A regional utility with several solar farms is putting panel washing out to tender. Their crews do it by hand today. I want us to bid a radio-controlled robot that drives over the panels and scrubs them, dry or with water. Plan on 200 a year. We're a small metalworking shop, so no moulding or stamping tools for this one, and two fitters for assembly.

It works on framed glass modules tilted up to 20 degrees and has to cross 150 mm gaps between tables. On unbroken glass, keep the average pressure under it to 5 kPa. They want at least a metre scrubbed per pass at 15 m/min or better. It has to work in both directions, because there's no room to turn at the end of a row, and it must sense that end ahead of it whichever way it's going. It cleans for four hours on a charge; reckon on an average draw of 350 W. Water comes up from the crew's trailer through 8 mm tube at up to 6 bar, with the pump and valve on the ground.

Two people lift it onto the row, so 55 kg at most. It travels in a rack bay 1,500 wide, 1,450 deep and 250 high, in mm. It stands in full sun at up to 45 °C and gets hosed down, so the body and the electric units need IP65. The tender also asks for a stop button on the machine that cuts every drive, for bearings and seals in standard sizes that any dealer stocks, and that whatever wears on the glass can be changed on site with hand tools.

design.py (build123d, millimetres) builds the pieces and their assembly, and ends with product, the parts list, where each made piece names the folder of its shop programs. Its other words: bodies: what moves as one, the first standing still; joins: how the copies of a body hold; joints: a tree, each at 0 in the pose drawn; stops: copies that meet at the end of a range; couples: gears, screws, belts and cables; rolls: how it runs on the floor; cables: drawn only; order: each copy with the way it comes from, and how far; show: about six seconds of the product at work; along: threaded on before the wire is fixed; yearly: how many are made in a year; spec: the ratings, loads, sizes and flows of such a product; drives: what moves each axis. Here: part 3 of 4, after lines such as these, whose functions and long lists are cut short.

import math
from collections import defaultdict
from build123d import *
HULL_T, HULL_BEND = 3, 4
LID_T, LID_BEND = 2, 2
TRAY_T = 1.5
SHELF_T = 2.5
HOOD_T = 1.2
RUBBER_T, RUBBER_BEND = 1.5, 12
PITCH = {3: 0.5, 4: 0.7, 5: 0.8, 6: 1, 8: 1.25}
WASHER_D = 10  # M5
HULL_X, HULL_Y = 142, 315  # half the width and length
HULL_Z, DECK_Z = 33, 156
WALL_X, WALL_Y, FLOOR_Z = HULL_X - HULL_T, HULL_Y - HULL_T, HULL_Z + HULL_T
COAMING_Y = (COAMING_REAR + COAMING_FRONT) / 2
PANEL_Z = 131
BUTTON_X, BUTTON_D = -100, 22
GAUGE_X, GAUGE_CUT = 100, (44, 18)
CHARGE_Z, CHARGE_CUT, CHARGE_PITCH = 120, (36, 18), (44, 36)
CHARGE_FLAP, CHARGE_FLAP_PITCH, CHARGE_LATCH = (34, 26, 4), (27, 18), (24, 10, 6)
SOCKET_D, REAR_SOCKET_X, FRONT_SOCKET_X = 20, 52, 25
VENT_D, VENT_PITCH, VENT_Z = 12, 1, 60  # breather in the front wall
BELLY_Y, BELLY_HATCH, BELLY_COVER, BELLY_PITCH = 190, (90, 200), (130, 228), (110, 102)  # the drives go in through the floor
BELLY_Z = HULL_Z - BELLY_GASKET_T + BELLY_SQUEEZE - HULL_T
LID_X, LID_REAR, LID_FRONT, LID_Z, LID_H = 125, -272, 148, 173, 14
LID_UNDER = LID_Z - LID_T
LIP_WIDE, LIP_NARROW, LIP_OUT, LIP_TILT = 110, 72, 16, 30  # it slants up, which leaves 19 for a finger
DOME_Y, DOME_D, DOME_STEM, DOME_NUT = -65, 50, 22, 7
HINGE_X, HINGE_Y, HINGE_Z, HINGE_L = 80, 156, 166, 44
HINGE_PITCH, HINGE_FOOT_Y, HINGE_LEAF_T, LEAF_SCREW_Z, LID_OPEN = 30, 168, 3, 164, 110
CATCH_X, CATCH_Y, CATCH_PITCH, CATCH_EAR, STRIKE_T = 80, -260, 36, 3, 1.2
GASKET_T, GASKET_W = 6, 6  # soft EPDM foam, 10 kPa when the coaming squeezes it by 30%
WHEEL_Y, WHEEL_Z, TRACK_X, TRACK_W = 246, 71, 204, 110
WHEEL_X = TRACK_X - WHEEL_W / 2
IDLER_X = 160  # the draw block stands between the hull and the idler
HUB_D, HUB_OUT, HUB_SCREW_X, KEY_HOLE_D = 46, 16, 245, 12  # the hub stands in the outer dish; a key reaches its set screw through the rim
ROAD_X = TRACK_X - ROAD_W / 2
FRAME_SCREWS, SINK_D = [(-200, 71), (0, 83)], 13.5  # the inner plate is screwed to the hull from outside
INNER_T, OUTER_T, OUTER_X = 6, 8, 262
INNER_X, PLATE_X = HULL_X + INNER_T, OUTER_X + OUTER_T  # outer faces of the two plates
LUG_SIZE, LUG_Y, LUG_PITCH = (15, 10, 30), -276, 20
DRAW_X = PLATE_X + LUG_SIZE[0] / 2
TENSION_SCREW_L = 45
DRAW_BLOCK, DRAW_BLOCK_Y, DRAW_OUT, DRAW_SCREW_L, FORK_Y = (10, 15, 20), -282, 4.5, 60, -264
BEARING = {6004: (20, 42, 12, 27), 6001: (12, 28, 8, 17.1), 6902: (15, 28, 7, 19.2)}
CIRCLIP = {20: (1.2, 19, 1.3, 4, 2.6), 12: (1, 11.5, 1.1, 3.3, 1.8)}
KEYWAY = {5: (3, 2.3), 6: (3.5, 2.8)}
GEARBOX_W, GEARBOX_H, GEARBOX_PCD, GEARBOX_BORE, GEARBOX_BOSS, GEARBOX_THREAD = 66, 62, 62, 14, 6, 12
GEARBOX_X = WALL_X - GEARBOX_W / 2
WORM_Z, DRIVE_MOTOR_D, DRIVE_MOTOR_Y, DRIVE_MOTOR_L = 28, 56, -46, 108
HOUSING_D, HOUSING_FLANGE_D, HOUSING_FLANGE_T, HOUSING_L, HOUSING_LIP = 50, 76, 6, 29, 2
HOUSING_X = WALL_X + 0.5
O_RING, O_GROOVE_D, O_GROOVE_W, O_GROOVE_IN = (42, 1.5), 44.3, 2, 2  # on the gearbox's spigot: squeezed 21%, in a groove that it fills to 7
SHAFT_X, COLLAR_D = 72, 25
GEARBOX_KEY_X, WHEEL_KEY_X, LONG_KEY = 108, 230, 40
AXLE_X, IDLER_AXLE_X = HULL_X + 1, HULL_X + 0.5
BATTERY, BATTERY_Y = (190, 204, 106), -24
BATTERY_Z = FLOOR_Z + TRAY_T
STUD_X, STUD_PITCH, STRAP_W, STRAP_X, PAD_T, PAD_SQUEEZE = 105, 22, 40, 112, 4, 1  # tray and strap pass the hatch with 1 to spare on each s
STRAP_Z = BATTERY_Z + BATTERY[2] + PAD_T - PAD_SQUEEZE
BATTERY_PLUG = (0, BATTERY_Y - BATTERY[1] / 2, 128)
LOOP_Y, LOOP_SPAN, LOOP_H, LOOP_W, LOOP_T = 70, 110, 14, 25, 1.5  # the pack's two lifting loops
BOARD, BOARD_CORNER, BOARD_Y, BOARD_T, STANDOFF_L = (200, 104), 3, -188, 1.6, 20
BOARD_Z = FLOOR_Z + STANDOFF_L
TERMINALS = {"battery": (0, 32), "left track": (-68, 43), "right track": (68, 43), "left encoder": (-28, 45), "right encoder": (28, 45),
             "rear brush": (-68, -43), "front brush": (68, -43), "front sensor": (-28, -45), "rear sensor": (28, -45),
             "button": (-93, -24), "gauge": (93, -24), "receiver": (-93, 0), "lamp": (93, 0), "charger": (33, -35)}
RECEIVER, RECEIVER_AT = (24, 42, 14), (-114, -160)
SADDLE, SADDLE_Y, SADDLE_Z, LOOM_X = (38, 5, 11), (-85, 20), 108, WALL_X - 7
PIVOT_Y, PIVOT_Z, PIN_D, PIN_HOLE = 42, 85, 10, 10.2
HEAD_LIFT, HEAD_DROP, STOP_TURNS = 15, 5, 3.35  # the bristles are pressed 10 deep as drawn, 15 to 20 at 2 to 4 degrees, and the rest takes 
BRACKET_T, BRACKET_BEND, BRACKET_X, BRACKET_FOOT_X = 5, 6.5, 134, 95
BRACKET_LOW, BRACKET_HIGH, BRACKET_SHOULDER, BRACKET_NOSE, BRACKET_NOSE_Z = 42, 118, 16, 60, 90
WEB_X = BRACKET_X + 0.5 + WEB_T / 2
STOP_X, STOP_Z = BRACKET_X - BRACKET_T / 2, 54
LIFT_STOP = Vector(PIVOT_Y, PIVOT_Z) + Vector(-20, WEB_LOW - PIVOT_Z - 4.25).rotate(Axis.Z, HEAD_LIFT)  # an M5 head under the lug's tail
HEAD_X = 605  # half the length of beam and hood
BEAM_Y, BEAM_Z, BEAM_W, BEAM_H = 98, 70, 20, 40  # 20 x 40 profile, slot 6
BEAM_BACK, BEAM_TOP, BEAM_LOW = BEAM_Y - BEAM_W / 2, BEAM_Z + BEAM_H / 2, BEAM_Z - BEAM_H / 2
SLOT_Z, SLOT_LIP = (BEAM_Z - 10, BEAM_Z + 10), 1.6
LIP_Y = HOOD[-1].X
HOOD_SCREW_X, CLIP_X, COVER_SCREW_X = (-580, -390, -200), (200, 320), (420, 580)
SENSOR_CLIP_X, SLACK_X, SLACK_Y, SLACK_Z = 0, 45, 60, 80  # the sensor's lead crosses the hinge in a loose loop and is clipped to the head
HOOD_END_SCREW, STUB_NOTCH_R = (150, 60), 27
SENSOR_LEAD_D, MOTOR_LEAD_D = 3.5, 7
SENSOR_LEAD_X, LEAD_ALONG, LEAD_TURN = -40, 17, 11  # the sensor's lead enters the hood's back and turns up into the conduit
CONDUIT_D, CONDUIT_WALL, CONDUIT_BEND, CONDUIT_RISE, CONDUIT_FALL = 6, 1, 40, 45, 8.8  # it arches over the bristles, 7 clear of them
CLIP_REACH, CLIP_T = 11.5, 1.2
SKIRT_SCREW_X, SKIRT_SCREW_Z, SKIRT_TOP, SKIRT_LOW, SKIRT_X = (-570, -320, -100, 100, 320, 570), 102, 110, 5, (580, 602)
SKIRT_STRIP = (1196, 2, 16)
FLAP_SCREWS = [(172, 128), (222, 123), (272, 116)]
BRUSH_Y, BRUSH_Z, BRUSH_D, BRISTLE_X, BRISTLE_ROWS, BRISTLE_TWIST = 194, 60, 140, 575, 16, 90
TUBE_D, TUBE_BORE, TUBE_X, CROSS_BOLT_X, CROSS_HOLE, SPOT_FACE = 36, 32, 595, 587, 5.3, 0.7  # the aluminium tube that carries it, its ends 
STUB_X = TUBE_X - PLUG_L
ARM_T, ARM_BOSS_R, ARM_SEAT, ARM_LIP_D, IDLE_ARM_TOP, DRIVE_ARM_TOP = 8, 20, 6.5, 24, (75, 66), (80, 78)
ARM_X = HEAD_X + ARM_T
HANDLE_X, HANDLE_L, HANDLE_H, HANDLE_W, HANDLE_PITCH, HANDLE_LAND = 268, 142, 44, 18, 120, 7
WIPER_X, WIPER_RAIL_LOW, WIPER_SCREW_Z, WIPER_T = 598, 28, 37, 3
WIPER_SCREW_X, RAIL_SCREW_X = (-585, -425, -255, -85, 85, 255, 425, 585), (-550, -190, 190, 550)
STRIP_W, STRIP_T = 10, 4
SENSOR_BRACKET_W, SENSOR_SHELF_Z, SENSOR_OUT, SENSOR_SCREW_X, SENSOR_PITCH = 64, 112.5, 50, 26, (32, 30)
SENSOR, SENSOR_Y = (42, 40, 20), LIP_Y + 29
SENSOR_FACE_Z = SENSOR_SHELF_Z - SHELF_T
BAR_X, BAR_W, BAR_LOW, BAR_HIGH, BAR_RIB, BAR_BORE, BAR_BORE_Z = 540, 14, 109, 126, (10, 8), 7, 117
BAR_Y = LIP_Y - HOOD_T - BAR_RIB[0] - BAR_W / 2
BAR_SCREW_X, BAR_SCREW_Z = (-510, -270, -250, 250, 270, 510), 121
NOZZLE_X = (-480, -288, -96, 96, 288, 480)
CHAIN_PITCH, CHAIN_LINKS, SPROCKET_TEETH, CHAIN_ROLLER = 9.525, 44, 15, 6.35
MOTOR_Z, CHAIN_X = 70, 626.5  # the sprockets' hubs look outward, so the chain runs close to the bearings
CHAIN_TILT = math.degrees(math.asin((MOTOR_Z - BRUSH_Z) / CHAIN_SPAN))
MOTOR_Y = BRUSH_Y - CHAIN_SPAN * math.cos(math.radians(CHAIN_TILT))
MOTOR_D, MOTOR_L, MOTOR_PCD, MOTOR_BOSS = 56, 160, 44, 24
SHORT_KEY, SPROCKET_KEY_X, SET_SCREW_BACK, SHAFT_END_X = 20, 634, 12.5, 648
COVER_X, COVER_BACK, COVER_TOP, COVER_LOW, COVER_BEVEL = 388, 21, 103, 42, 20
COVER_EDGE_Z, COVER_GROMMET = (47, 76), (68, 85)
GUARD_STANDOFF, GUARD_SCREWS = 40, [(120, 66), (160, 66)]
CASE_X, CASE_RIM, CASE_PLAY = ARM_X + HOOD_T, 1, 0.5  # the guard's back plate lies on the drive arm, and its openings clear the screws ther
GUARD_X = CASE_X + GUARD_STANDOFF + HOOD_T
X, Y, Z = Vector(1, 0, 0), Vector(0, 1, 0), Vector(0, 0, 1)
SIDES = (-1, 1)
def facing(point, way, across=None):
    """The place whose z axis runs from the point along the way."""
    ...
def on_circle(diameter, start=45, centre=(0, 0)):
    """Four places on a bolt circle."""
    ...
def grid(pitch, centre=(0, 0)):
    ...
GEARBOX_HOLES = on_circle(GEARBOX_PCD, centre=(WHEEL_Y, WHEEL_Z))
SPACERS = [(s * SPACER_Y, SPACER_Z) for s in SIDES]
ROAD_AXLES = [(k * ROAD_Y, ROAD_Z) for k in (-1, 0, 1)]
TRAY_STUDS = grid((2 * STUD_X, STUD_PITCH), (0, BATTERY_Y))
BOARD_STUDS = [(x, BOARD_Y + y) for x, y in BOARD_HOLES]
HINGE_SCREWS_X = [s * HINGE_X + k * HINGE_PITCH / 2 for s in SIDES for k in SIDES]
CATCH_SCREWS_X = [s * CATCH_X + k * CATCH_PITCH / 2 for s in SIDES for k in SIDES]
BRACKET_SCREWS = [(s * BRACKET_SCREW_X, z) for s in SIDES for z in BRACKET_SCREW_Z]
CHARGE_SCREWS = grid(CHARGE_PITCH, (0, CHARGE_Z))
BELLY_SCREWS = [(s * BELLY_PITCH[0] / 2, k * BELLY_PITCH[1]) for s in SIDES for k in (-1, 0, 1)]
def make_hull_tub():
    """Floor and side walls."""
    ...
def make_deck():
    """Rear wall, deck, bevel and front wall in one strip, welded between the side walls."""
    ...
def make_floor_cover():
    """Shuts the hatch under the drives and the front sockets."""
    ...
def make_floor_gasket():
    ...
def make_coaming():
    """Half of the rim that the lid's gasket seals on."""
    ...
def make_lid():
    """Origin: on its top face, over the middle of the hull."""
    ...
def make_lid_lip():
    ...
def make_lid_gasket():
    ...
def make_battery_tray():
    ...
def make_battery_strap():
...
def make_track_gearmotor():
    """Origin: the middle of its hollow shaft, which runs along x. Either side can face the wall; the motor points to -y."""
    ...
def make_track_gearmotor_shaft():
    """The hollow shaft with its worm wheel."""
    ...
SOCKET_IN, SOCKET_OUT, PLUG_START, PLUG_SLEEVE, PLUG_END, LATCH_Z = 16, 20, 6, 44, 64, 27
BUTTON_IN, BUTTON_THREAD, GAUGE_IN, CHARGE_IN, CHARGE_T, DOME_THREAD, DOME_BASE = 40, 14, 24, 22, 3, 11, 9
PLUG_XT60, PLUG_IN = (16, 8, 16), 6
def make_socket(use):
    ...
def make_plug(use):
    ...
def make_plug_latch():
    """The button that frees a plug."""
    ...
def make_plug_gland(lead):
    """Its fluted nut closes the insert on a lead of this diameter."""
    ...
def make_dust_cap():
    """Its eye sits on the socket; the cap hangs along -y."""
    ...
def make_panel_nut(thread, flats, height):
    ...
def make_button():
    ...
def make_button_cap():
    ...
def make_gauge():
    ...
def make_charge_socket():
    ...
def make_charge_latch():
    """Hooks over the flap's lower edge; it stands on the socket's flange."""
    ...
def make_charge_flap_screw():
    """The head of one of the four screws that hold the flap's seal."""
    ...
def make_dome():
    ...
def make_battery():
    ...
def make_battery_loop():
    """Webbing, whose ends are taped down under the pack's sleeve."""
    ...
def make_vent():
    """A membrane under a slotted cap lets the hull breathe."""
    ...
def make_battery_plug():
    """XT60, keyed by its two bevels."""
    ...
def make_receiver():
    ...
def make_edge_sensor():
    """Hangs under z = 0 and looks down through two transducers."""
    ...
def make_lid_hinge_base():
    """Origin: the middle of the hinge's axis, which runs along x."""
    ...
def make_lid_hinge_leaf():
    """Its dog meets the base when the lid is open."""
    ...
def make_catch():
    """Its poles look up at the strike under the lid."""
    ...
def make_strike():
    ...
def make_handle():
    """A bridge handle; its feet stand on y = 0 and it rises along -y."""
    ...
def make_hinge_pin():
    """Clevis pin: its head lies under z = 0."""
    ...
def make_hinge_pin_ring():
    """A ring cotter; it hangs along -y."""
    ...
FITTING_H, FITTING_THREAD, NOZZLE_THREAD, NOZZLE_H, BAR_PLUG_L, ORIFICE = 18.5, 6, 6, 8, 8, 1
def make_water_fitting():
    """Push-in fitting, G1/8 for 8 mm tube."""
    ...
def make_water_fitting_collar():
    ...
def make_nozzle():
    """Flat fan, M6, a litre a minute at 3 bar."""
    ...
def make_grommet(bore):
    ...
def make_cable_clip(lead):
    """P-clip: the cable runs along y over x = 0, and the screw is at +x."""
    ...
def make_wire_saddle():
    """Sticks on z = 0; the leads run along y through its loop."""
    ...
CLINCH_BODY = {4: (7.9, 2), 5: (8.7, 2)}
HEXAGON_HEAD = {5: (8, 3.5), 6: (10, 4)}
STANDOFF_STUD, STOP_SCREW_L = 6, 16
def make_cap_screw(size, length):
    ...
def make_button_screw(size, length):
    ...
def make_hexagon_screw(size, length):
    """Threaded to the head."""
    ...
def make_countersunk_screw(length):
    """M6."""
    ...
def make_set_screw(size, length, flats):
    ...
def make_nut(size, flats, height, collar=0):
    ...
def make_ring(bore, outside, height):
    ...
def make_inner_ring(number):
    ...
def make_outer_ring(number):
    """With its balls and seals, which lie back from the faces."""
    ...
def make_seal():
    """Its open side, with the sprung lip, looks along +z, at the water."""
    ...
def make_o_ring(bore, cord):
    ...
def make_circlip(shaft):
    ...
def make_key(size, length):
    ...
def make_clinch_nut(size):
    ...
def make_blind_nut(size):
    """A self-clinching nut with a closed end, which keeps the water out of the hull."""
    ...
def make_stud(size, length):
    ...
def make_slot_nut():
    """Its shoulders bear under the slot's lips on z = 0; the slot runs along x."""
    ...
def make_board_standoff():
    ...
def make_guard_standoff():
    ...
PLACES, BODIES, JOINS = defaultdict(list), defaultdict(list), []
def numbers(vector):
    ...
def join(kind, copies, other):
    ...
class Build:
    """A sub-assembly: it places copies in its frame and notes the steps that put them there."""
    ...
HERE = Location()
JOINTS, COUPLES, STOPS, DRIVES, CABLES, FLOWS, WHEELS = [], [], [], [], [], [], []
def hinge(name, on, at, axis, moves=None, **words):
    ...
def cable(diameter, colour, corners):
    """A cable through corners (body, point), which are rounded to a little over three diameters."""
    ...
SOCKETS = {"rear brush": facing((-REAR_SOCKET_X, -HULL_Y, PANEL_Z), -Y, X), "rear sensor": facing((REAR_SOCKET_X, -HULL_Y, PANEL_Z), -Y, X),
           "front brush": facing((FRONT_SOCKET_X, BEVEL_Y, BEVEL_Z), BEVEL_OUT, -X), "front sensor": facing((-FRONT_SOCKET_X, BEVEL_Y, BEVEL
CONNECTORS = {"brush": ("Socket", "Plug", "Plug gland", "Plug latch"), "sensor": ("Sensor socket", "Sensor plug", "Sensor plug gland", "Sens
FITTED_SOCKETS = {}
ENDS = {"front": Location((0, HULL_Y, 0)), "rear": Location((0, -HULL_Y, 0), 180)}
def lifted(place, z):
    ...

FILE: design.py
def build_hull(robot):
    tub, = robot.fit("Hull tub", [HERE])
    join("press", robot.fit("Stud M5x15", [Location((*p, HULL_Z)) for p in TRAY_STUDS], -Z), tub)
    join("press", robot.fit("Stud M4x10", [Location((*p, HULL_Z)) for p in BOARD_STUDS], -Z), tub)
    join("press", robot.screw("Blind nut M4", [(x, BELLY_Y + y, FLOOR_Z) for x, y in BELLY_SCREWS], Z), tub)
    for s in SIDES:
        join("press", robot.screw("Blind nut M6", [(s * WALL_X, *p) for p in FRAME_SCREWS], -s * X), tub)
        join("weld", robot.fit("Draw block", [facing((s * HULL_X, DRAW_BLOCK_Y + DRAW_BLOCK[1] / 2, WHEEL_Z), Z, s * X)], s * X), tub)
    top = robot.aside()
    deck, = top.fit("Deck", [HERE])
    for s in SIDES:
        join("press", top.screw("Blind nut M6", [(x, s * WALL_Y, z) for x, z in BRACKET_SCREWS], -s * Y), deck)
    join("press", top.screw("Blind nut M3", [(x, -WALL_Y, z) for x, z in CHARGE_SCREWS], Y), deck)
    for size, y, row in ((3, CATCH_Y, CATCH_SCREWS_X), (4, HINGE_FOOT_Y, HINGE_SCREWS_X)):
        join("press", top.screw(f"Blind nut M{size}", [(x, y, DECK_Z - HULL_T) for x in row], -Z), deck)
    robot.take("deck", top, Z, 140)
    join("weld", [deck], tub)
    for turn in (0, 180):
        join("weld", robot.fit("Coaming", [Location((0, COAMING_Y, DECK_Z), turn)], Z), deck)
    for name, place in SOCKETS.items():
        out = place.z_axis.direction
        FITTED_SOCKETS[name], = robot.fit(CONNECTORS[name.split()[1]][0], [place], out)
        robot.fit("Socket nut", [lifted(place, -HULL_T - 5)], path=[-out * 200] if out.Y > 0 else [-out * 105, Z * 80])
        join("press", robot.fit("Dust cap", [place], out), FITTED_SOCKETS[name])
    robot.screw("Vent", [(0, HULL_Y, VENT_Z)], Y)
    place = facing((BUTTON_X, -HULL_Y, PANEL_Z), -Y, X)
    robot.put(robot.place("Stop button", place) + robot.place("Stop button cap", place), -Y, 60)
    robot.fit("Button nut", [lifted(place, -HULL_T - 4)], path=[Y * 40, -Z * 10, Y * 70, X * 30, Z * 70])
    join("snap", robot.fit("Battery gauge", [facing((GAUGE_X, -HULL_Y, PANEL_Z), -Y, X)], -Y), deck)
    place = facing((0, -HULL_Y, CHARGE_Z), -Y, X)
    heads = [place * Location((*p, CHARGE_T + CHARGE_FLAP[2])) for p in grid(CHARGE_FLAP_PITCH)]
    robot.put(robot.place("Charge socket", place) + robot.place("Charge socket latch", lifted(place, CHARGE_T)) + robot.place("Charge flap screw", *heads), -Y)
    robot.screw("Button screw M3x10", [(x, -HULL_Y - CHARGE_T, z) for x, z in CHARGE_SCREWS], -Y)
    return tub


def build_track(robot, side, s):
    # The O-ring shuts the housing's bore; round it, the gearbox's face and its four screws are bedded on the wall in sealant, which is not drawn
    out, drive, idle = s * X, f"{side} track", f"{side} idler"
    axial = lambda x, y, z=WHEEL_Z: facing((s * x, y, z), out, Y)
    plate = lambda x: facing((s * x, 0, 0), X, Y)
    ladder = robot.aside()
    inner_plate, = ladder.fit("Inner track plate" if s > 0 else "Left inner track plate", [plate(HULL_X)])
    axles = ladder.fit("Road axle", [axial(AXLE_X, *p) for p in ROAD_AXLES], out)
    join("press", axles, inner_plate)
    ladder.fit("Plate spacer", [axial(INNER_X, *p) for p in SPACERS], out)
    ladder.screw("Countersunk screw M6x20", [(s * HULL_X, *p) for p in SPACERS], -out)
    robot.take(f"{side} inner plate", ladder, out, 40)
    robot.screw("Button screw M6x14", [(s * INNER_X, *p) for p in FRAME_SCREWS], out)

    idler = robot.aside(idle)
    idler_wheel, = idler.fit("Idler wheel", [axial(IDLER_X, -WHEEL_Y)])
    rings = [idler.bearing(6004, axial(x, -WHEEL_Y), way, "hull", idle) for x, way in ((IDLER_HUB_X[0], -out), (IDLER_HUB_X[1] - BEARING[6004][2], out))]
    join("press", [outer for _, outer in rings], idler_wheel)
    axle, = idler.fit("Idler axle", [axial(IDLER_AXLE_X, -WHEEL_Y)], -out, 150, body="hull")
    join("snap", idler.fit("Circlip 20", [axial(IDLER_CLIP_X, -WHEEL_Y)], out, 70, body="hull"), axle)
    robot.take(idle, idler, out, 150)
    # It is drawn up with the outer one once belt and outer plate are on; the belt keeps it under load, and its polyamide coat locks it at any setting
    robot.screw("Draw screw", [(s * INNER_DRAW_X, DRAW_BLOCK_Y, WHEEL_Z)], -Y, DRAW_SCREW_L + 10)
    hinge(idle, "hull", [s * TRACK_X, -WHEEL_Y, WHEEL_Z], [-1, 0, 0])

    motor = robot.place("Track gearmotor", Location((s * GEARBOX_X, WHEEL_Y, WHEEL_Z))) + robot.place("Track gearmotor shaft", axial(GEARBOX_X, WHEEL_Y), body=drive)
    robot.put(motor, path=[-out * GEARBOX_X, -Z * 120])
    unit = robot.aside()
    housing, = unit.fit("Bearing housing", [axial(HOUSING_X, WHEEL_Y)])
    join("press", unit.fit("Shaft seal", [axial(SEAL_X, WHEEL_Y)], -out), housing)
    spindle = robot.aside(drive)
    shaft, = spindle.fit("Drive shaft", [axial(SHAFT_X, WHEEL_Y)])
    inner, outer = spindle.bearing(6004, axial(HOUSING_BEARING_X, WHEEL_Y), -out, drive, "hull")
    join("press", [inner], shaft)
    join("snap", spindle.fit("Circlip 20", [axial(HOUSING_BEARING_X - CIRCLIP[20][0], WHEEL_Y)], -out, 80), shaft)
    unit.take(f"{side} shaft and bearing", spindle, -out, 140)  # the collar enters the seal from its back
    join("press", [outer], housing)
    unit.fit("Housing O-ring", [axial(HOUSING_X + O_GROOVE_IN + O_GROOVE_W / 2, WHEEL_Y)], -out, 80)
    for size, x, diameter in ((5, GEARBOX_KEY_X, GEARBOX_BORE), (6, WHEEL_KEY_X, 20)):
        unit.fit(f"Key {size}x{LONG_KEY}", [facing((s * x, WHEEL_Y + diameter / 2 - KEYWAY[size][0], WHEEL_Z), Y, X)], Y, body=drive)
    robot.take(f"{side} drive shaft", unit, out, 90)
    robot.screw("Cap screw M5x25", [(s * (INNER_X + HOUSING_FLANGE_T), *p) for p in GEARBOX_HOLES], out)
    wheel, = robot.fit("Drive wheel", [axial(WHEEL_X, WHEEL_Y)], out, 130, body=drive)
    join("snap", robot.fit("Circlip 20", [axial(DRIVE_CLIP_X, WHEEL_Y)], out, body=drive), shaft)
    robot.screw("Set screw M6x10", [(s * HUB_SCREW_X, WHEEL_Y + 10 - KEYWAY[6][0] + 6 + 10, WHEEL_Z)], Y, 60, body=drive)
    hinge(drive, "hull", [s * TRACK_X, WHEEL_Y, WHEEL_Z], [-1, 0, 0])
    DRIVES.append({"joint": drive, "by": motor, "rated": 10, "peak": 20, "speed": 270})

    followers = {idle: idler_wheel}
    for k, ((y, z), axle) in enumerate(zip(ROAD_AXLES, axles)):
        name = f"{side} road roller {k + 1}"
        road = robot.aside(name)
        followers[name], = road.fit("Road roller", [axial(ROAD_X, y, z)])
        rings = [road.bearing(6001, axial(x, y, z), way, "hull", name) for x, way in ((ROAD_HUB_X[0], -out), (ROAD_HUB_X[1] - BEARING[6001][2], out))]
        join("press", [outer for _, outer in rings], followers[name])
        robot.take(name, road, out, 150)
        join("snap", robot.fit("Circlip 12", [axial(ROAD_CLIP_X, y, z)], out), axle)
        hinge(name, "hull", [s * TRACK_X, y, z], [-1, 0, 0])
    belt, = robot.fit("Track belt", [facing((s * TRACK_X, 0, WHEEL_Z), X, Y)], in_place="wound")
    COUPLES.extend({"follows": name, "drive": drive, "between": [copy, wheel], "belt": belt} for name, copy in followers.items())
    WHEELS.extend([[drive, wheel], [idle, idler_wheel]])

    frame = robot.aside()
    outer_plate, = frame.fit("Outer track plate" if s > 0 else "Left outer track plate", [plate(OUTER_X)])
    _, outer = frame.bearing(6001, axial(OUTER_X, WHEEL_Y), out, drive, "hull")  # it slides off the shaft with the plate when the belt is changed
    join("press", [outer], outer_plate)
    frame.screw("Washer M4x12", [(s * PLATE_X, *p) for p in KEEPERS], out)
    frame.screw("Button screw M4x8", [(s * (PLATE_X + 1), *p) for p in KEEPERS], out)
    robot.take(f"{side} outer plate", frame, out, 40)
    robot.screw("Button screw M6x16", [(s * PLATE_X, *p) for p in SPACERS + ROAD_AXLES], out)
    join("snap", robot.fit("Circlip 12", [axial(END_CLIP_X, WHEEL_Y)], out, body=drive), shaft)
    drawer = robot.aside()
    drawer.fit("Tension lug", [Location((s * DRAW_X, LUG_Y, WHEEL_Z))])
    drawer.fit("Tension screw", [facing((s * DRAW_X, LUG_Y - LUG_SIZE[1] / 2, WHEEL_Z), -Y, Z)], -Y, 60)
    drawer.fit("Thin nut M6", [facing((s * DRAW_X, LUG_Y + LUG_SIZE[1] / 2, WHEEL_Z), Y, Z)], Y)
    robot.take(f"{side} draw screw", drawer, -Y, 60)
    robot.screw("Cap screw M4x20", [(s * (PLATE_X + LUG_SIZE[0]), *p) for p in LUG_SCREWS], out)


def build_electrics(robot, tub):
    for s in SIDES:
        join("glue", robot.fit("Wire saddle", [facing((s * WALL_X, y, SADDLE_Z), -s * X, Z) for y in SADDLE_Y], path=[-s * X * 50, Z * 90]), tub)
    join("glue", robot.fit("Radio receiver", [Location((*RECEIVER_AT, FLOOR_Z))], path=[Z * 30, X * 40, Z * 120]), tub)
    robot.screw("Board standoff", [(*p, FLOOR_Z) for p in BOARD_STUDS], Z, 150)
    robot.fit("Controller board", [Location((0, BOARD_Y, BOARD_Z))], Z, 130)
    robot.screw("Button screw M4x8", [(*p, BOARD_Z + BOARD_T) for p in BOARD_STUDS], Z, 130)
    robot.fit("Battery tray", [Location((0, BATTERY_Y, FLOOR_Z))], Z, 150)
    battery, = robot.place("Battery", Location((0, BATTERY_Y, BATTERY_Z)))
    loops = robot.place("Battery loop", *[Location((0, BATTERY_Y + s * LOOP_Y, BATTERY_Z + BATTERY[2])) for s in SIDES])
    robot.put([battery, *loops], Z, 150)
    join("glue", loops, battery)
    holder = robot.aside()
    strap, = holder.fit("Battery strap", [Location((0, BATTERY_Y, BATTERY_Z))])
    join("glue", holder.fit("Battery pad", [Location((0, BATTERY_Y, STRAP_Z - PAD_T))], -Z, 120), strap)
    robot.take("battery strap", holder, Z, 150)
    robot.screw("Lock nut M5", [(*p, BATTERY_Z + TRAY_T) for p in TRAY_STUDS], Z, 150)
    join("press", robot.fit("Battery plug", [facing(Vector(BATTERY_PLUG) + Y * PLUG_IN, -Y, X)], path=[-Y * 20, Z * 60]), battery)
    belly = robot.aside()
    cover, = belly.fit("Floor cover", [Location((0, BELLY_Y, BELLY_Z))])
    join("glue", belly.fit("Floor gasket", [Location((0, BELLY_Y, BELLY_Z + HULL_T))], Z), cover)
    robot.take("floor cover", belly, -Z, 30)
    robot.screw("Button screw M4x12", [(x, BELLY_Y + y, BELLY_Z) for x, y in BELLY_SCREWS], -Z)


def build_lid(robot):
    robot.fit("Lid catch", [Location((s * CATCH_X, CATCH_Y, DECK_Z)) for s in SIDES], Z)
    robot.screw("Button screw M3x10", [(x, CATCH_Y, DECK_Z + CATCH_EAR) for x in CATCH_SCREWS_X], Z)
    cover = robot.aside("lid")
    lid, = cover.fit("Lid", [Location((0, 0, LID_Z))])
    join("weld", cover.fit("Lid lip", [lifted(Location((0, LID_REAR, LID_UNDER - LID_BEND), (-LIP_TILT, 0, 0)), -LID_T)], -Y), lid)
    hinges = []
    for s in SIDES:
        place = Location((s * HINGE_X, HINGE_Y, HINGE_Z))
        hinges.append(cover.put(cover.place("Lid hinge leaf", place) + cover.place("Lid hinge base", place, body="hull"), Y))
    cover.screw("Button screw M3x5", [(x, LID_FRONT - LID_T, LEAF_SCREW_Z) for x in HINGE_SCREWS_X], -Y, 20)
    join("glue", cover.fit("Lid gasket", [Location((0, COAMING_Y, LID_UNDER - GASKET_T))], -Z), lid)
    join("glue", cover.fit("Lid strike", [Location((s * CATCH_X, CATCH_Y, LID_UNDER - STRIKE_T)) for s in SIDES], -Z), lid)
    cover.fit("Lamp dome", [Location((0, DOME_Y, LID_Z))], Z)
    cover.fit("Dome nut", [Location((0, DOME_Y, LID_UNDER - DOME_NUT))], -Z)
    robot.take("lid", cover, Z, 40)
    robot.screw("Button screw M4x10", [(x, HINGE_FOOT_Y, DECK_Z + HINGE_LEAF_T) for x in HINGE_SCREWS_X], Z)
    hinge("lid", "hull", [0, HINGE_Y, HINGE_Z], [-1, 0, 0], range=[0, LID_OPEN], holds_by=hinges[0])  # shut, the two magnets hold it on its gasket as well
    STOPS.append({"joint": "lid", "at": LID_OPEN, "between": hinges[0]})

def build_hood(head, end):
    cover = head.aside()
    hood, = cover.fit("Hood", [HERE])
    join("press", cover.screw("Clinch nut M4", [(x, LIP_Y - HOOD_T, SKIRT_SCREW_Z) for x in SKIRT_SCREW_X], -Y), hood)
    for s in SIDES:
        plate = cover.aside()
        closer, = plate.fit("Hood end", [facing((min(s * HEAD_X, s * (HEAD_X - HOOD_T)), 0, 0), X, Y)])
        join("press", plate.screw("Clinch nut M5", [(s * (HEAD_X - HOOD_T), *HOOD_END_SCREW)], -s * X), closer)
        join("press", plate.screw("Clinch nut M4", [(s * (HEAD_X - HOOD_T), *p) for p in FLAP_SCREWS], -s * X), closer)
        cover.take(f"{end} hood end {s + 1}", plate, -Z, 110)
        join("weld", [closer], hood)
    join("weld", cover.fit("Lead conduit", [HERE], path=[-Y * 5, -Z * 110], turn={"at": cover.at(CONDUIT_LIP - Y * HOOD_T / 2), "axis": cover.way(X), "angle": CONDUIT_FALL}), hood)
    spray = head.aside()
    spray.fit("Spray bar", [HERE])
    for s in SIDES:
        spray.screw("Bar plug", [(s * BAR_X, BAR_Y, BAR_BORE_Z)], s * X)
    spray.screw("Nozzle", [(x, BAR_Y, BAR_LOW) for x in NOZZLE_X], -Z)
    inlet = Location((0, BAR_Y, BAR_HIGH))
    spray.put(spray.place("Water fitting", inlet) + spray.place("Water fitting collar", inlet), Z)
    FLOWS.extend({"of": "water", "bar": 6, "in": head.at(0, BAR_Y, BAR_HIGH + 10), "out": head.at(x, BAR_Y, BAR_LOW - 2), "bore": ORIFICE} for x in (NOZZLE_X[0], NOZZLE_X[-1]))
    cover.take(f"{end} spray bar", spray, path=[-Y * (CLINCH_BODY[4][1] + 0.1), -Z * 70])
    cover.screw("Button screw M4x8", [(x, LIP_Y, BAR_SCREW_Z) for x in BAR_SCREW_X], Y)
    cover.fit("Skirt", [facing((0, LIP_Y + RUBBER_T, 0), -Y, X)], Y)
    cover.fit("Skirt strip", [Location((0, LIP_Y + RUBBER_T + SKIRT_STRIP[1] / 2, SKIRT_SCREW_Z))], Y)
    cover.screw("Button screw M4x8", [(x, LIP_Y + RUBBER_T + SKIRT_STRIP[1], SKIRT_SCREW_Z) for x in SKIRT_SCREW_X], Y)
    cover.fit("Lead grommet", [LEAD_GROMMET], LEAD_GROMMET.z_axis.direction)
    sensor = head.aside()
    sensor.fit("Sensor bracket", [HERE])
    sensor.fit("Edge sensor", [Location((0, SENSOR_Y, SENSOR_FACE_Z))], -Z)
    sensor.screw("Button screw M3x8", [(*p, SENSOR_SHELF_Z) for p in grid(SENSOR_PITCH, (0, SENSOR_Y))], Z)
    cover.take(f"{end} edge sensor", sensor, Y, 40)
    cover.screw("Button screw M4x10", [(s * SENSOR_SCREW_X, LIP_Y + SHELF_T, BAR_SCREW_Z) for s in SIDES], Y, 60)
    head.take(f"{end} hood", cover, Z, 120)
    head.screw("Button screw M5x6", [(x, BEAM_Y, BEAM_TOP + HOOD_T) for x in HOOD_SCREW_X], Z)


def fit_sprocket(head, y, z, key_way, body):
    """Key, sprocket and set screw on a shaft whose keyway looks along key_way."""
    centre = lambda x, out: Vector(x, y, z) + key_way * out
    head.fit(f"Key 5x{SHORT_KEY}", [facing(centre(SPROCKET_KEY_X, 7.5 - KEYWAY[5][0]), key_way, X)], key_way, 10, body=body)
    sprocket, = head.fit("Sprocket", [facing(centre(CHAIN_X, 0), X, key_way)], X, body=body)
    head.screw("Set screw M5x8", [centre(CHAIN_X + SET_SCREW_BACK, 7.5 - KEYWAY[5][0] + 5 + 8)], key_way, 12, body=body)
    return sprocket


def build_brush(head, end):
    brush, rotor = f"{end} brush", f"{end} brush motor"
    motor_key, key_way = Z.rotate(Axis.X, -CHAIN_TILT), Z.rotate(Axis.X, -CHAIN_TILT - 180 / SPROCKET_TEETH)
    axial = lambda x, s=1: facing((s * x, BRUSH_Y, BRUSH_Z), s * X, key_way)
    roller = head.aside(brush)
    tube, core, _ = roller.put(roller.place("Roller tube", axial(0)) + roller.place("Roller core", axial(0)) + roller.place("Roller bristles", facing((0, BRUSH_Y, BRUSH_Z), X, Z)))
    join("press", [core], tube)
    stubs = {s: roller.fit(piece, [axial(STUB_X, s)], s * X, 60)[0] for s, piece in ((-1, "Idle stub"), (1, "Drive stub"))}
    for piece, side in (("Cap screw M5x45", 1), ("Lock nut M5", -1)):
        roller.screw(piece, [Vector(s * CROSS_BOLT_X, BRUSH_Y, BRUSH_Z) + key_way * side * (TUBE_D / 2 - SPOT_FACE) for s in SIDES], side * key_way, 70)
    join("press", roller.bearing(6902, axial(IDLE_BEARING_X, -1), -X, brush, head.body)[:1], stubs[-1])
    head.take(f"{end} roller", roller, -Z, 150)
    head.fit("Idle arm", [facing((-ARM_X, 0, 0), X, Y)], -X, 50)
    bearer = head.aside()
    bar, = bearer.fit("Drive arm", [facing((HEAD_X, 0, 0), X, Y)])
    inner, outer = bearer.bearing(6902, axial(BRUSH_BEARING_X), -X, brush, head.body)
    join("press", [outer], bar)
    join("press", [inner], stubs[1])
    head.take(f"{end} drive arm", bearer, X, 50)
    for s in SIDES:
        head.screw("Cap screw M5x20", [(s * ARM_X, BEAM_Y, z) for z in SLOT_Z], s * X)
        head.screw("Button screw M5x12", [(s * ARM_X, *HOOD_END_SCREW)], s * X)
    for s, piece, place in ((-1, "Idle flap", IDLE_FLAP), (1, "Drive flap", DRIVE_FLAP)):
        head.fit(piece, [place], s * X, 50)
        head.screw("Washer M4x12", [(s * (HEAD_X + RUBBER_T), *p) for p in FLAP_SCREWS], s * X)
        head.screw("Button screw M4x8", [(s * (HEAD_X + RUBBER_T + 1), *p) for p in FLAP_SCREWS], s * X)
    face = (HEAD_X, MOTOR_Y, MOTOR_Z)
    motor = head.put(head.place("Brush gearmotor", facing(face, X, Z)) + head.place("Brush gearmotor shaft", facing(face, X, motor_key), body=rotor), path=[-X * 50, -Y * 60])
    head.screw("Washer M5", [(ARM_X, *p) for p in MOTOR_HOLES], X)
    head.screw("Hexagon screw M5x16", [(ARM_X + 1, *p) for p in MOTOR_HOLES], X)
    head.fit("Guard back", [facing((ARM_X, 0, 0), X, Y)], X, 50)
    head.screw("Guard standoff", [(CASE_X, *p) for p in GUARD_SCREWS], X, 50)
    sprockets = [fit_sprocket(head, BRUSH_Y, BRUSH_Z, key_way, brush), fit_sprocket(head, MOTOR_Y, MOTOR_Z, motor_key, rotor)]
    chain, = head.fit("Chain", [facing((CHAIN_X, MOTOR_Y, MOTOR_Z), X, Y.rotate(Axis.X, -CHAIN_TILT))], in_place="wound")
    head.fit("Chain guard", [facing((GUARD_X, 0, 0), X, Y)], X, 50)
    head.screw("Button screw M4x8", [(GUARD_X, *p) for p in GUARD_SCREWS], X)
    shroud = head.aside()
    cover, = shroud.fit("Motor cover", [HERE])
    join("weld", shroud.fit("Motor cover end", [facing((COVER_X, 0, 0), X, Y)], -X), cover)
    shroud.fit("Motor lead grommet", [facing((COVER_X, *COVER_GROMMET), -X)], -X)
    head.take(f"{end} motor cover", shroud, Z, 120)
    head.screw("Button screw M5x8", [(x, BEAM_Y, BEAM_TOP + 2 * HOOD_T) for x in COVER_SCREW_X], Z)
    head.screw("Button screw M4x8", [(HEAD_X + ARM_T / 2, COVER_BACK, z) for z in COVER_EDGE_Z], -Y)
    hinge(rotor, head.body, head.at(CHAIN_X, MOTOR_Y, MOTOR_Z), head.way(X))
    hinge(brush, head.body, head.at(0, BRUSH_Y, BRUSH_Z), head.way(X))
    COUPLES.append({"follows": brush, "drive": rotor, "between": sprockets, "belt": chain})
    DRIVES.append({"joint": rotor, "by": motor, "rated": 4.8, "peak": 10, "speed": 1500})


def build_head(robot, end):
    name = f"{end} head"
    wall, head = Build(ENDS[end]), Build(ENDS[end], name)
    head.fit("Beam", [Location((0, BEAM_Y, BEAM_Z))])
    lug_screws = [(s * WEB_X + x, z) for s in SIDES for x, z in LUG_HOLES]
    handle_screws = [(s * HANDLE_X + k * HANDLE_PITCH / 2, SLOT_Z[1]) for s in SIDES for k in SIDES]
    nuts = [*[facing((x, BEAM_Y, BEAM_TOP - SLOT_LIP), Z, X) for x in BEAM_TOP_SCREWS_X], *[facing((x, BEAM_Y, BEAM_LOW + SLOT_LIP), -Z, X) for x in RAIL_SCREW_X],
            *[facing((x, BEAM_BACK + SLOT_LIP, z), -Y, X) for x, z in lug_screws + handle_screws]]
    head.fit("Slot nut", nuts, X, 2 * HEAD_X)
    build_hood(head, end)
    build_brush(head, end)
    head.fit("Wiper rail", [HERE], -Z)
    head.screw("Button screw M5x6", [(x, BEAM_Y, BEAM_LOW - HOOD_T) for x in RAIL_SCREW_X], -Z)
    head.fit("Wiper blade", [HERE], path=[Y * 0.5, -Z * 50])
    head.fit("Wiper strip", [Location((0, BLADE_Y + WIPER_T + STRIP_T / 2, WIPER_SCREW_Z))], -Z, 50)
    head.screw("Button screw M4x8", [(x, BEAM_BACK, WIPER_SCREW_Z) for x in WIPER_SCREW_X], -Y, 20)
    for piece, row in (("Cable clip", CLIP_X), ("Sensor lead clip", [SENSOR_CLIP_X])):
        head.fit(piece, [facing((x, BEAM_Y - CLIP_REACH, BEAM_TOP + HOOD_T), Z, Y) for x in row], Z)
        head.screw("Button screw M5x8", [(x, BEAM_Y, BEAM_TOP + HOOD_T + 2 * CLIP_T) for x in row], Z)
    lugs = head.fit("Head lug", [Location((s * WEB_X, 0, 0)) for s in SIDES], -Y)
    screws, setting = [], {}
    for side, s, lug in zip(("left", "right"), SIDES, lugs):
        stop = f"{end} {side} stop screw"
        adjuster = head.aside()
        screws += adjuster.fit("Stop screw", [facing((s * STOP_X, BRACKET_NOSE + HEXAGON_HEAD[6][1], STOP_Z), -Y, Z)], body=stop)
        nut, = adjuster.fit("Thin nut M6", [facing((s * STOP_X, FOOT_Y, STOP_Z), -Y, Z)], Y)
        head.take(stop, adjuster, -Y, 30)
        setting[stop] = STOP_TURNS * 360
        JOINTS.append({"name": stop, "type": "screw", "on": name, "moves": stop, "at": head.at(s * STOP_X, FOOT_Y, STOP_Z), "axis": head.way(Y), "pitch": PITCH[6], "range": [0, setting[stop]], "holds_by": [nut, lug]})
    head.screw("Cap screw M5x20", [(x, FOOT_Y, z) for x, z in lug_screws], -Y)
    head.fit("Handle", [Location((s * HANDLE_X, BEAM_BACK, SLOT_Z[1])) for s in SIDES], -Y)
    head.screw("Cap screw M5x12", [(x, BEAM_BACK - HANDLE_LAND, z) for x, z in handle_screws], -Y, 60)

    lift_stops = []
    for s, piece in zip(SIDES, ("Left hinge bracket", "Right hinge bracket")):
        bracket = wall.aside()
        bracket.fit(piece, [HERE])
        lift_stops += bracket.screw("Cap screw M5x6", [(s * BRACKET_X, LIFT_STOP.X, LIFT_STOP.Y)], s * X)
        wall.take(f"{end} {piece.lower()}", bracket, Y, 40)
    wall.screw("Button screw M6x14", [(x, BRACKET_T, z) for x, z in BRACKET_SCREWS], Y)
    wall.take(name, head, Y, 120)
    for side, s in zip(("left", "right"), SIDES):
        place = facing((s * (BRACKET_X - BRACKET_T), PIVOT_Y, PIVOT_Z), s * X, s * Y)
        pin = f"{end} {side} pin"
        wall.fit("Hinge pin", [place], path=[-s * X * 30, -Z * 80], body=pin)
        wall.fit("Hinge pin ring", [place], in_place="threaded", body=pin)
        hinge(pin, "hull", wall.at(s * STOP_X, PIVOT_Y, PIVOT_Z), wall.way(X))
    for use, (_, *pieces) in CONNECTORS.items():
        place = SOCKETS[f"{end} {use}"]
        plug = [robot.place(piece, place)[0] for piece in pieces]
        wall.steps.append({"put": plug, "from": numbers(place.z_axis.direction), "travel": 18})
        join("press", plug[:1], FITTED_SOCKETS[f"{end} {use}"])  # its latch locks it on a seal
    robot.steps += wall.steps
    # The head lies by its weight on the two stop screws, which set how far it drops; a hand or an obstacle lifts it
    JOINTS.insert(0, {"name": name, "type": "hinge", "on": "hull", "moves": name, "at": head.at(0, PIVOT_Y, PIVOT_Z), "axis": head.way(X), "range": [-HEAD_DROP, HEAD_LIFT], "after": setting, "holds_by": "hand"})
    STOPS.append({"joint": name, "at": HEAD_LIFT, "between": [lugs[0], lift_stops[0]]})
    return head


def wire_hull():
    """Leads rise from the board's sockets and run through the saddles on the side walls."""
    top = BOARD_Z + BOARD_T
    rise = lambda name, z, dx=0: [(TERMINALS[name][0] + dx, BOARD_Y + TERMINALS[name][1], level) for level in (top, z)]
    inside = lambda name, depth: tuple(lifted(SOCKETS[name], -SOCKET_IN - depth).position)
    lead = lambda diameter, colour, points: cable(diameter, colour, [("hull", p) for p in points])
    loom = lambda s, y, z: [(s * LOOM_X, y, z), (s * LOOM_X, SADDLE_Y[1] + 22, z)]
    motor_end = WHEEL_Y + DRIVE_MOTOR_Y - DRIVE_MOTOR_L
    for colour, dx in (("red", -3.6), ("black", 3.6)):
        lead(5, colour, [*rise("battery", BATTERY_PLUG[2], dx), (dx, BATTERY_PLUG[1] + PLUG_IN - PLUG_XT60[2], BATTERY_PLUG[2])])
    lead(6, "black", [*rise("charger", 90), (0, BOARD_Y + TERMINALS["charger"][1], CHARGE_Z), (0, CHARGE_IN - HULL_Y, CHARGE_Z)])
    for side, s in zip(("left", "right"), SIDES):
        for name, diameter, x, z in ((f"{side} track", 6, 114, 100), (f"{side} encoder", 4, 106, 109)):
            start = rise(name, z)
            lead(diameter, "black", [*start, *loom(s, start[0][1], z), (s * x, motor_end - 20, z), (s * x, motor_end, z)])
    for name, diameter, s, y in (("front brush", 6, 1, -231), ("front sensor", 4, -1, -170)):
        x = s * FRONT_SOCKET_X
        lead(diameter, "black", [*rise(name, 119), *loom(s, y, 119), (s * 120, 85, 140), (x, 160, 140), (x, 210, inside(name, 40)[2]), inside(name, 40), inside(name, 0)])
    for name, diameter in (("rear brush", 6), ("rear sensor", 4)):
        lead(diameter, "black", [*rise(name, PANEL_Z), inside(name, 25), inside(name, 0)])
    for name, diameter, x, depth in (("button", 4, BUTTON_X, BUTTON_IN), ("gauge", 3, GAUGE_X, GAUGE_IN)):
        lead(diameter, "black", [*rise(name, PANEL_Z), (x, depth + 15 - HULL_Y, PANEL_Z), (x, depth - HULL_Y, PANEL_Z)])
    x, y = RECEIVER_AT
    lead(3, "black", [*rise("receiver", 84), (x, y - 10, 84), (x, y - 10, FLOOR_Z + RECEIVER[2])])
    for diameter, s, start in ((3, 1, rise("lamp", 80)), (2, -1, [(x, y + 10, FLOOR_Z + RECEIVER[2]), (x, y + 10, 74)])):
        under = [(s * 4, 112, 164), (s * 4, 20, 164), (s * 4, -10, 151), (s * 4, DOME_Y, 151), (s * 4, DOME_Y, LID_Z - DOME_THREAD)]
        cable(diameter, "black", [*[("hull", p) for p in [*start, *loom(s, -110, 92), (s * 128, 84, 60), (s * 50, 90, 50), (s * 4, 160, 50), (s * 4, 150, 110)]], *[("lid", p) for p in under]])


def wire_head(head, end):
    """From the plugs, over the hinge, to the brush motor and the edge sensor."""
    on_head = lambda *points: [(head.body, head.at(*p)) for p in points]
    leaving = lambda name, reach: [("hull", tuple(lifted(SOCKETS[name], z).position)) for z in (PLUG_END, PLUG_END + reach)]
    y, z, low = BEAM_Y - CLIP_REACH, *(BEAM_TOP + HOOD_T + CLIP_T + lead / 2 for lead in (MOTOR_LEAD_D, SENSOR_LEAD_D))
    loop = on_head((70, 90, 150)) if end == "front" else []
    cable(MOTOR_LEAD_D, "black", leaving(f"{end} brush", 46 if loop else 24) + loop
          + on_head((120, y, 112), (165, y, 112), (182, y, z), (CLIP_X[1] + 14, y, z), (COVER_X - 14, *COVER_GROMMET), (HEAD_X - MOTOR_L, *COVER_GROMMET)))
    reach = CONDUIT_BEND * math.tan(math.radians(CONDUIT_RISE + CONDUIT_FALL) / 4)
    tangent = CONDUIT_BEND * math.tan(math.radians(CONDUIT_RISE + CONDUIT_FALL) / 2)
    arch = [CONDUIT[1] + way * (tangent - reach) for way in (-CONDUIT_UP, CONDUIT_ON)]
    down = CONDUIT[-1] + CONDUIT_ON * 14
    side = (SENSOR_LEAD_X, down.Y, SENSOR_FACE_Z - SENSOR[2] / 2)
    through = [(SENSOR_CLIP_X - 14, y, low), lifted(LEAD_GROMMET, 22).position, LEAD_CORNER, *arch, down, side, (-SENSOR[0] / 2, *side[1:])]
    # The front lead arches over the hinge, and the rear one hangs in a loop under it
    slack = [(0, 75, 160), (SLACK_X, 75, 120)] if loop else [(-SLACK_X, SLACK_Y, SLACK_Z), (SLACK_X, SLACK_Y, SLACK_Z)]
    cable(SENSOR_LEAD_D, "black", leaving(f"{end} sensor", 34 if loop else 20) + on_head(*slack, (SLACK_X, y, low), *through))


def lay_out():
    robot = Build()
    tub = build_hull(robot)
    for side, s in zip(("left", "right"), SIDES):
        build_track(robot, side, s)
    build_electrics(robot, tub)
    wire_hull()
    build_lid(robot)
    for end in ENDS:
        wire_head(build_head(robot, end), end)
    return robot.steps


ORDER = lay_out()


def copies(piece, part):
    return [place * part for place in PLACES[piece]]


if __name__ == "__main__":
    assembly = Compound(children=[
        *copies("Hull tub", make_hull_tub()),  # Hull tub
        *copies("Deck", make_deck()),  # Deck
        *copies("Coaming", make_coaming()),  # Coaming
        *copies("Floor cover", make_floor_cover()),  # Floor cover
        *copies("Floor gasket", make_floor_gasket()),  # Floor gasket
        *copies("Lid", make_lid()),  # Lid
        *copies("Lid lip", make_lid_lip()),  # Lid lip
        *copies("Lid gasket", make_lid_gasket()),  # Lid gasket
        *copies("Battery tray", make_battery_tray()),  # Battery tray
        *copies("Battery strap", make_battery_strap()),  # Battery strap
        *copies("Battery pad", make_battery_pad()),  # Battery pad
        *copies("Controller board", make_controller()),  # Controller board
        *copies("Inner track plate", make_inner_plate()),  # Inner track plate
        *copies("Left inner track plate", make_left_inner_plate()),  # Left inner track plate
        *copies("Outer track plate", make_outer_plate()),  # Outer track plate
        *copies("Left outer track plate", make_left_outer_plate()),  # Left outer track plate
        *copies("Plate spacer", make_plate_spacer()),  # Plate spacer
        *copies("Bearing housing", make_bearing_housing()),  # Bearing housing
        *copies("Drive shaft", make_drive_shaft()),  # Drive shaft
        *copies("Drive wheel", make_drive_wheel()),  # Drive wheel
        *copies("Idler axle", make_idler_axle()),  # Idler axle
        *copies("Idler wheel", make_idler_wheel()),  # Idler wheel
        *copies("Road axle", make_road_axle()),  # Road axle
        *copies("Road roller", make_road_roller()),  # Road roller
        *copies("Tension lug", make_tension_lug()),  # Tension lug
        *copies("Draw block", make_draw_block()),  # Draw block
        *copies("Right hinge bracket", make_right_hinge_bracket()),  # Right hinge bracket
        *copies("Left hinge bracket", make_left_hinge_bracket()),  # Left hinge bracket
        *copies("Head lug", make_head_lug()),  # Head lug
        *copies("Beam", make_beam()),  # Beam
        *copies("Hood", make_hood()),  # Hood
        *copies("Hood end", make_hood_end()),  # Hood end
        *copies("Lead conduit", make_lead_conduit()),  # Lead conduit
        *copies("Spray bar", make_spray_bar()),  # Spray bar
        *copies("Sensor bracket", make_sensor_bracket()),  # Sensor bracket
        *copies("Skirt", make_skirt()),  # Skirt
        *copies("Skirt strip", make_skirt_strip()),  # Skirt strip
        *copies("Idle flap", make_idle_flap()),  # Idle flap
        *copies("Drive flap", make_drive_flap()),  # Drive flap
        *copies("Wiper rail", make_wiper_rail()),  # Wiper rail
        *copies("Wiper blade", make_wiper_blade()),  # Wiper blade
        *copies("Wiper strip", make_wiper_strip()),  # Wiper strip
        *copies("Idle stub", make_idle_stub()),  # Idle stub
        *copies("Drive stub", make_drive_stub()),  # Drive stub
        *copies("Idle arm", make_idle_arm()),  # Idle arm
        *copies("Drive arm", make_drive_arm()),  # Drive arm
        *copies("Motor cover", make_motor_cover()),  # Motor cover
        *copies("Motor cover end", make_motor_cover_end()),  # Motor cover end
        *copies("Guard back", make_guard_back()),  # Guard back
        *copies("Chain guard", make_chain_guard()),  # Chain guard
        *copies("Track belt", make_track_belt()),  # Track belt
        *copies("Track gearmotor", make_track_gearmotor()),  # Track gearmotor
        *copies("Track gearmotor shaft", make_track_gearmotor_shaft()),  # Track gearmotor shaft
        *copies("Brush gearmotor", make_brush_gearmotor()),  # Brush gearmotor
        *copies("Brush gearmotor shaft", make_brush_gearmotor_shaft()),  # Brush gearmotor shaft
        *copies("Sprocket", make_sprocket()),  # Sprocket
        *copies("Chain", make_chain()),  # Chain
        *copies("Roller tube", make_roller_tube()),  # Roller tube
        *copies("Roller core", make_roller_core()),  # Roller core
        *copies("Roller bristles", make_bristles()),  # Roller bristles
        *copies("Shaft seal", make_seal()),  # Shaft seal
        *copies("Housing O-ring", make_o_ring(*O_RING)),  # Housing O-ring
        *copies("Battery", make_battery()),  # Battery
        *copies("Battery loop", make_battery_loop()),  # Battery loop
        *copies("Battery plug", make_battery_plug()),  # Battery plug
        *copies("Radio receiver", make_receiver()),  # Radio receiver
        *copies("Lamp dome", make_dome()),  # Lamp dome
        *copies("Dome nut", make_panel_nut(DOME_STEM, 27, DOME_NUT)),  # Dome nut
        *copies("Stop button", make_button()),  # Stop button
        *copies("Stop button cap", make_button_cap()),  # Stop button cap
        *copies("Button nut", make_panel_nut(BUTTON_D, 25, 4)),  # Button nut
        *copies("Battery gauge", make_gauge()),  # Battery gauge
        *copies("Charge socket", make_charge_socket()),  # Charge socket
        *copies("Charge socket latch", make_charge_latch()),  # Charge socket latch
        *copies("Charge flap screw", make_charge_flap_screw()),  # Charge flap screw
        *copies("Socket", make_socket("brush")),  # Socket
        *copies("Sensor socket", make_socket("sensor")),  # Sensor socket
        *copies("Socket nut", make_panel_nut(SOCKET_D, 24, 5)),  # Socket nut
        *copies("Dust cap", make_dust_cap()),  # Dust cap
        *copies("Plug", make_plug("brush")),  # Plug
        *copies("Plug gland", make_plug_gland(MOTOR_LEAD_D)),  # Plug gland
        *copies("Plug latch", make_plug_latch()),  # Plug latch
        *copies("Sensor plug", make_plug("sensor")),  # Sensor plug
        *copies("Sensor plug gland", make_plug_gland(SENSOR_LEAD_D)),  # Sensor plug gland
        *copies("Sensor plug latch", make_plug_latch()),  # Sensor plug latch
        *copies("Vent", make_vent()),  # Vent
        *copies("Edge sensor", make_edge_sensor()),  # Edge sensor
        *copies("Lid hinge base", make_lid_hinge_base()),  # Lid hinge base
        *copies("Lid hinge leaf", make_lid_hinge_leaf()),  # Lid hinge leaf
        *copies("Lid catch", make_catch()),  # Lid catch
        *copies("Lid strike", make_strike()),  # Lid strike
        *copies("Handle", make_handle()),  # Handle
        *copies("Hinge pin", make_hinge_pin()),  # Hinge pin
        *copies("Hinge pin ring", make_hinge_pin_ring()),  # Hinge pin ring
        *copies("Water fitting", make_water_fitting()),  # Water fitting
        *copies("Water fitting collar", make_water_fitting_collar()),  # Water fitting collar
        *copies("Nozzle", make_nozzle()),  # Nozzle
        *copies("Bar plug", make_set_screw(8, BAR_PLUG_L, 4)),  # Bar plug
        *copies("Lead grommet", make_grommet(SENSOR_LEAD_D)),  # Lead grommet
        *copies("Motor lead grommet", make_grommet(MOTOR_LEAD_D)),  # Motor lead grommet
        *copies("Cable clip", make_cable_clip(MOTOR_LEAD_D)),  # Cable clip
        *copies("Sensor lead clip", make_cable_clip(SENSOR_LEAD_D)),  # Sensor lead clip
        *copies("Wire saddle", make_wire_saddle()),  # Wire saddle
        *copies("Blind nut M3", make_blind_nut(3)),  # Blind nut M3
        *copies("Blind nut M4", make_blind_nut(4)),  # Blind nut M4
        *copies("Blind nut M6", make_blind_nut(6)),  # Blind nut M6
        *copies("Slot nut", make_slot_nut()),  # Slot nut
        *copies("Board standoff", make_board_standoff()),  # Board standoff
        *copies("Guard standoff", make_guard_standoff()),  # Guard standoff
        *copies("Circlip 20", make_circlip(20)),  # Circlip 20
        *copies("Circlip 12", make_circlip(12)),  # Circlip 12
        *copies("Key 5x20", make_key(5, SHORT_KEY)),  # Key 5x20
        *copies("Key 5x40", make_key(5, LONG_KEY)),  # Key 5x40
        *copies("Key 6x40", make_key(6, LONG_KEY)),  # Key 6x40
        *copies("Washer M4x12", make_ring(4.3, 12, 1)),  # Washer M4x12
        *copies("Washer M5", make_ring(5.3, WASHER_D, 1)),  # Washer M5
        *copies("Bearing 6004 inner ring", make_inner_ring(6004)),  # Bearing 6004 inner ring
        *copies("Bearing 6004 outer ring", make_outer_ring(6004)),  # Bearing 6004 outer ring
        *copies("Bearing 6001 inner ring", make_inner_ring(6001)),  # Bearing 6001 inner ring
        *copies("Bearing 6001 outer ring", make_outer_ring(6001)),  # Bearing 6001 outer ring
        *copies("Bearing 6902 inner ring", make_inner_ring(6902)),  # Bearing 6902 inner ring
        *copies("Bearing 6902 outer ring", make_outer_ring(6902)),  # Bearing 6902 outer ring
        *copies("Cap screw M4x20", make_cap_screw(4, 20)),  # Cap screw M4x20
        *copies("Cap screw M5x6", make_cap_screw(5, 6)),  # Cap screw M5x6
        *copies("Cap screw M5x12", make_cap_screw(5, 12)),  # Cap screw M5x12
        *copies("Cap screw M5x20", make_cap_screw(5, 20)),  # Cap screw M5x20
        *copies("Cap screw M5x25", make_cap_screw(5, 25)),  # Cap screw M5x25
        *copies("Cap screw M5x45", make_cap_screw(5, 45)),  # Cap screw M5x45
        *copies("Button screw M3x5", make_button_screw(3, 5)),  # Button screw M3x5
        *copies("Button screw M3x8", make_button_screw(3, 8)),  # Button screw M3x8
        *copies("Button screw M3x10", make_button_screw(3, 10)),  # Button screw M3x10
        *copies("Button screw M4x8", make_button_screw(4, 8)),  # Button screw M4x8
        *copies("Button screw M4x10", make_button_screw(4, 10)),  # Button screw M4x10
        *copies("Button screw M4x12", make_button_screw(4, 12)),  # Button screw M4x12
        *copies("Button screw M5x6", make_button_screw(5, 6)),  # Button screw M5x6
        *copies("Button screw M5x8", make_button_screw(5, 8)),  # Button screw M5x8
        *copies("Button screw M5x12", make_button_screw(5, 12)),  # Button screw M5x12
        *copies("Button screw M6x14", make_button_screw(6, 14)),  # Button screw M6x14
        *copies("Button screw M6x16", make_button_screw(6, 16)),  # Button screw M6x16
        *copies("Countersunk screw M6x20", make_countersunk_screw(20)),  # Countersunk screw M6x20
        *copies("Hexagon screw M5x16", make_hexagon_screw(5, 16)),  # Hexagon screw M5x16
        *copies("Stop screw", make_hexagon_screw(6, STOP_SCREW_L)),  # Stop screw
        *copies("Tension screw", make_hexagon_screw(6, TENSION_SCREW_L)),  # Tension screw
        *copies("Draw screw", make_cap_screw(4, DRAW_SCREW_L)),  # Draw screw
        *copies("Set screw M5x8", make_set_screw(5, 8, 2.5)),  # Set screw M5x8
        *copies("Set screw M6x10", make_set_screw(6, 10, 3)),  # Set screw M6x10
        *copies("Thin nut M6", make_nut(6, 10, 3)),  # Thin nut M6
        *copies("Lock nut M5", make_nut(5, 8, 4.7, 1.5)),  # Lock nut M5
        *copies("Clinch nut M4", make_clinch_nut(4)),  # Clinch nut M4
        *copies("Clinch nut M5", make_clinch_nut(5)),  # Clinch nut M5
        *copies("Stud M4x10", make_stud(4, 10)),  # Stud M4x10
        *copies("Stud M5x15", make_stud(5, 15)),  # Stud M5x15
    ])


SHEET, BAR, PROFILE, STAINLESS, ACETAL = "aluminium 5052-H32", "aluminium 6061-T6", "aluminium 6063-T6", "stainless steel 303", "acetal (POM)"
BLACK, WHITE, BRIGHT, STEEL, PALE = "#17181a paint", "#f4f5f2 paint", "aluminium", "stainless steel", "#dfe3e8 plastic"
WORM_MOTOR = "worm gear motor 24 V 120 W, 60:1, self-locking, with encoder and 14 mm hollow shaft"

PLANETARY_MOTOR = "planetary gear motor 24 V 150 W, 12:1, IP65, with 15 mm keyed shaft"
ROLLER = "spiral roller brush 140 x 1150, nylon bristles in a 50 mm sleeve on an aluminium tube 36 x 2"
PACK = "lithium battery pack 25.9 V 68 Ah with 60 A common-port protection board, 60 A fuse, thermistor and lifting loops"
CHARGE_SOCKET = "flanged charge socket 30 V 10 A with latched flap and gasket, IP65"
BUTTON = "latching push button switch 22 mm, red, 24 V 5 A, IP65"
PLUG = "cable plug for an M20 socket, 2 poles, one key, 20 A, IP67, gland for 6 to 8 mm cable"
SENSOR_PLUG = "cable plug for an M20 socket, 4 poles, two keys, 5 A, IP67, gland for 3 to 5 mm cable"
HINGE = "torque hinge 44 wide, 2.5 N m, with stop"
FITTING = "push-in fitting G1/8, 8 mm tube, straight, 10 bar"


def made(folder, material, finish, **words):
    return {"folder": folder, "material": material, "finish": finish, **words}


def bought(name, material, finish, grams, **words):
    return {"bought": name, "material": material, "finish": finish, "grams": grams, **words}


def thread(size, start, run, pitch=None, male=False):
    return {"male": male, "d": size, "pitch": pitch or PITCH[size], "from": numbers(start), "to": numbers(Vector(start) + run)}


# Screws and bearings are stainless and the bearings sealed; screws without a lock nut or locking coat are set in threadlocker, and the water threads in sealant
product = {
    "name": "Solar panel cleaning robot",
    "yearly": 200,
    "pieces": {
        "Hull tub": made("hull_tub", SHEET, WHITE),
        "Deck": made("deck", SHEET, WHITE),
        "Coaming": made("coaming", SHEET, WHITE),
        "Floor cover": made("floor_cover", SHEET, WHITE),
        "Floor gasket": made("floor_gasket", "foam", "black rubber"),
        "Lid": made("lid", SHEET, WHITE),
        "Lid lip": made("lid_lip", SHEET, WHITE),
        "Lid gasket": made("lid_gasket", "foam", "black rubber"),
        "Battery tray": made("battery_tray", SHEET, BRIGHT),
        "Battery strap": made("battery_strap", SHEET, BRIGHT),
        "Battery pad": made("battery_pad", "foam", "black rubber"),
        "Controller board": made("controller_board", "FR4", "green plastic"),
        "Inner track plate": made("inner_track_plate", BAR, BRIGHT),
        "Left inner track plate": made("left_inner_track_plate", BAR, BRIGHT),
        "Outer track plate": made("outer_track_plate", BAR, BRIGHT),
        "Left outer track plate": made("left_outer_track_plate", BAR, BRIGHT),
        "Plate spacer": made("plate_spacer", BAR, BRIGHT),
        "Bearing housing": made("bearing_housing", BAR, BRIGHT),
        "Drive shaft": made("drive_shaft", STAINLESS, STEEL),
        "Drive wheel": made("drive_wheel", ACETAL, PALE),
        "Idler axle": made("idler_axle", BAR, BRIGHT),
        "Idler wheel": made("idler_wheel", ACETAL, PALE),
        "Road axle": made("road_axle", BAR, BRIGHT),
        "Road roller": made("road_roller", ACETAL, PALE),
        "Tension lug": made("tension_lug", BAR, BRIGHT),
        "Draw block": made("draw_block", BAR, WHITE),
        "Right hinge bracket": made("right_hinge_bracket", SHEET, BRIGHT),
        "Left hinge bracket": made("left_hinge_bracket", SHEET, BRIGHT),
        "Head lug": made("head_lug", PROFILE, BRIGHT),
        "Beam": made("beam", PROFILE, BRIGHT),
        "Hood": made("hood", SHEET, BLACK),
        "Hood end": made("hood_end", SHEET, BLACK),
        "Lead conduit": made("lead_conduit", SHEET, BLACK),
        "Spray bar": made("spray_bar", PROFILE, BRIGHT),
        "Sensor bracket": made("sensor_bracket", SHEET, BLACK),
        "Skirt": made("skirt", "rubber EPDM", "black rubber"),
        "Skirt strip": made("skirt_strip", PROFILE, BLACK),
        "Idle flap": made("idle_flap", "rubber EPDM", "black rubber"),
        "Drive flap": made("drive_flap", "rubber EPDM", "black rubber"),
        "Wiper rail": made("wiper_rail", SHEET, BLACK),
        "Wiper blade": made("wiper_blade", "silicone", "#d5d8da plastic"),
        "Wiper strip": made("wiper_strip", PROFILE, BRIGHT),
        "Idle stub": made("idle_stub", BAR, BRIGHT),
        "Drive stub": made("drive_stub", STAINLESS, STEEL),
        "Idle arm": made("idle_arm", BAR, BRIGHT),
        "Drive arm": made("drive_arm", BAR, BRIGHT),
        "Motor cover": made("motor_cover", SHEET, BLACK),
        "Motor cover end": made("motor_cover_end", SHEET, BLACK),
        "Guard back": made("guard_back", SHEET, BLACK),
        "Chain guard": made("chain_guard", SHEET, BLACK),
        "Track belt": bought("toothed track belt 8M-1400, 110 wide, with guide rib and diamond tread", "rubber", "black rubber", 1200, flexible=True),
        "Track gearmotor": bought(WORM_MOTOR, "aluminium and steel", "dark grey paint", 1550, threads=[thread(5, (s * GEARBOX_W / 2, *p), -s * X * GEARBOX_THREAD) for s in SIDES for p in on_circle(GEARBOX_PCD)]),
        "Track gearmotor shaft": bought(WORM_MOTOR, "steel and bronze", "steel", 320),
        "Brush gearmotor": bought(PLANETARY_MOTOR, "aluminium and steel", "zinc steel", 1450, threads=[thread(5, (*p, 0), -Z * MOTOR_THREAD) for p in on_circle(MOTOR_PCD)]),
        "Brush gearmotor shaft": bought(PLANETARY_MOTOR, "steel", "steel", 80),
        "Sprocket": bought("sprocket 06B-1, 15 teeth, bore 15, keyway 5, zinc-plated", "steel C45", "zinc steel", 168, threads=[thread(5, (SPROCKET_HUB / 2, 0, SET_SCREW_BACK), -X * 7.2)]),
        "Chain": bought("roller chain 06B-1, simplex, 44 pitches, nickel-plated", "steel", "nickel", 172),
        "Roller tube": bought(ROLLER, "aluminium", BRIGHT, 685),
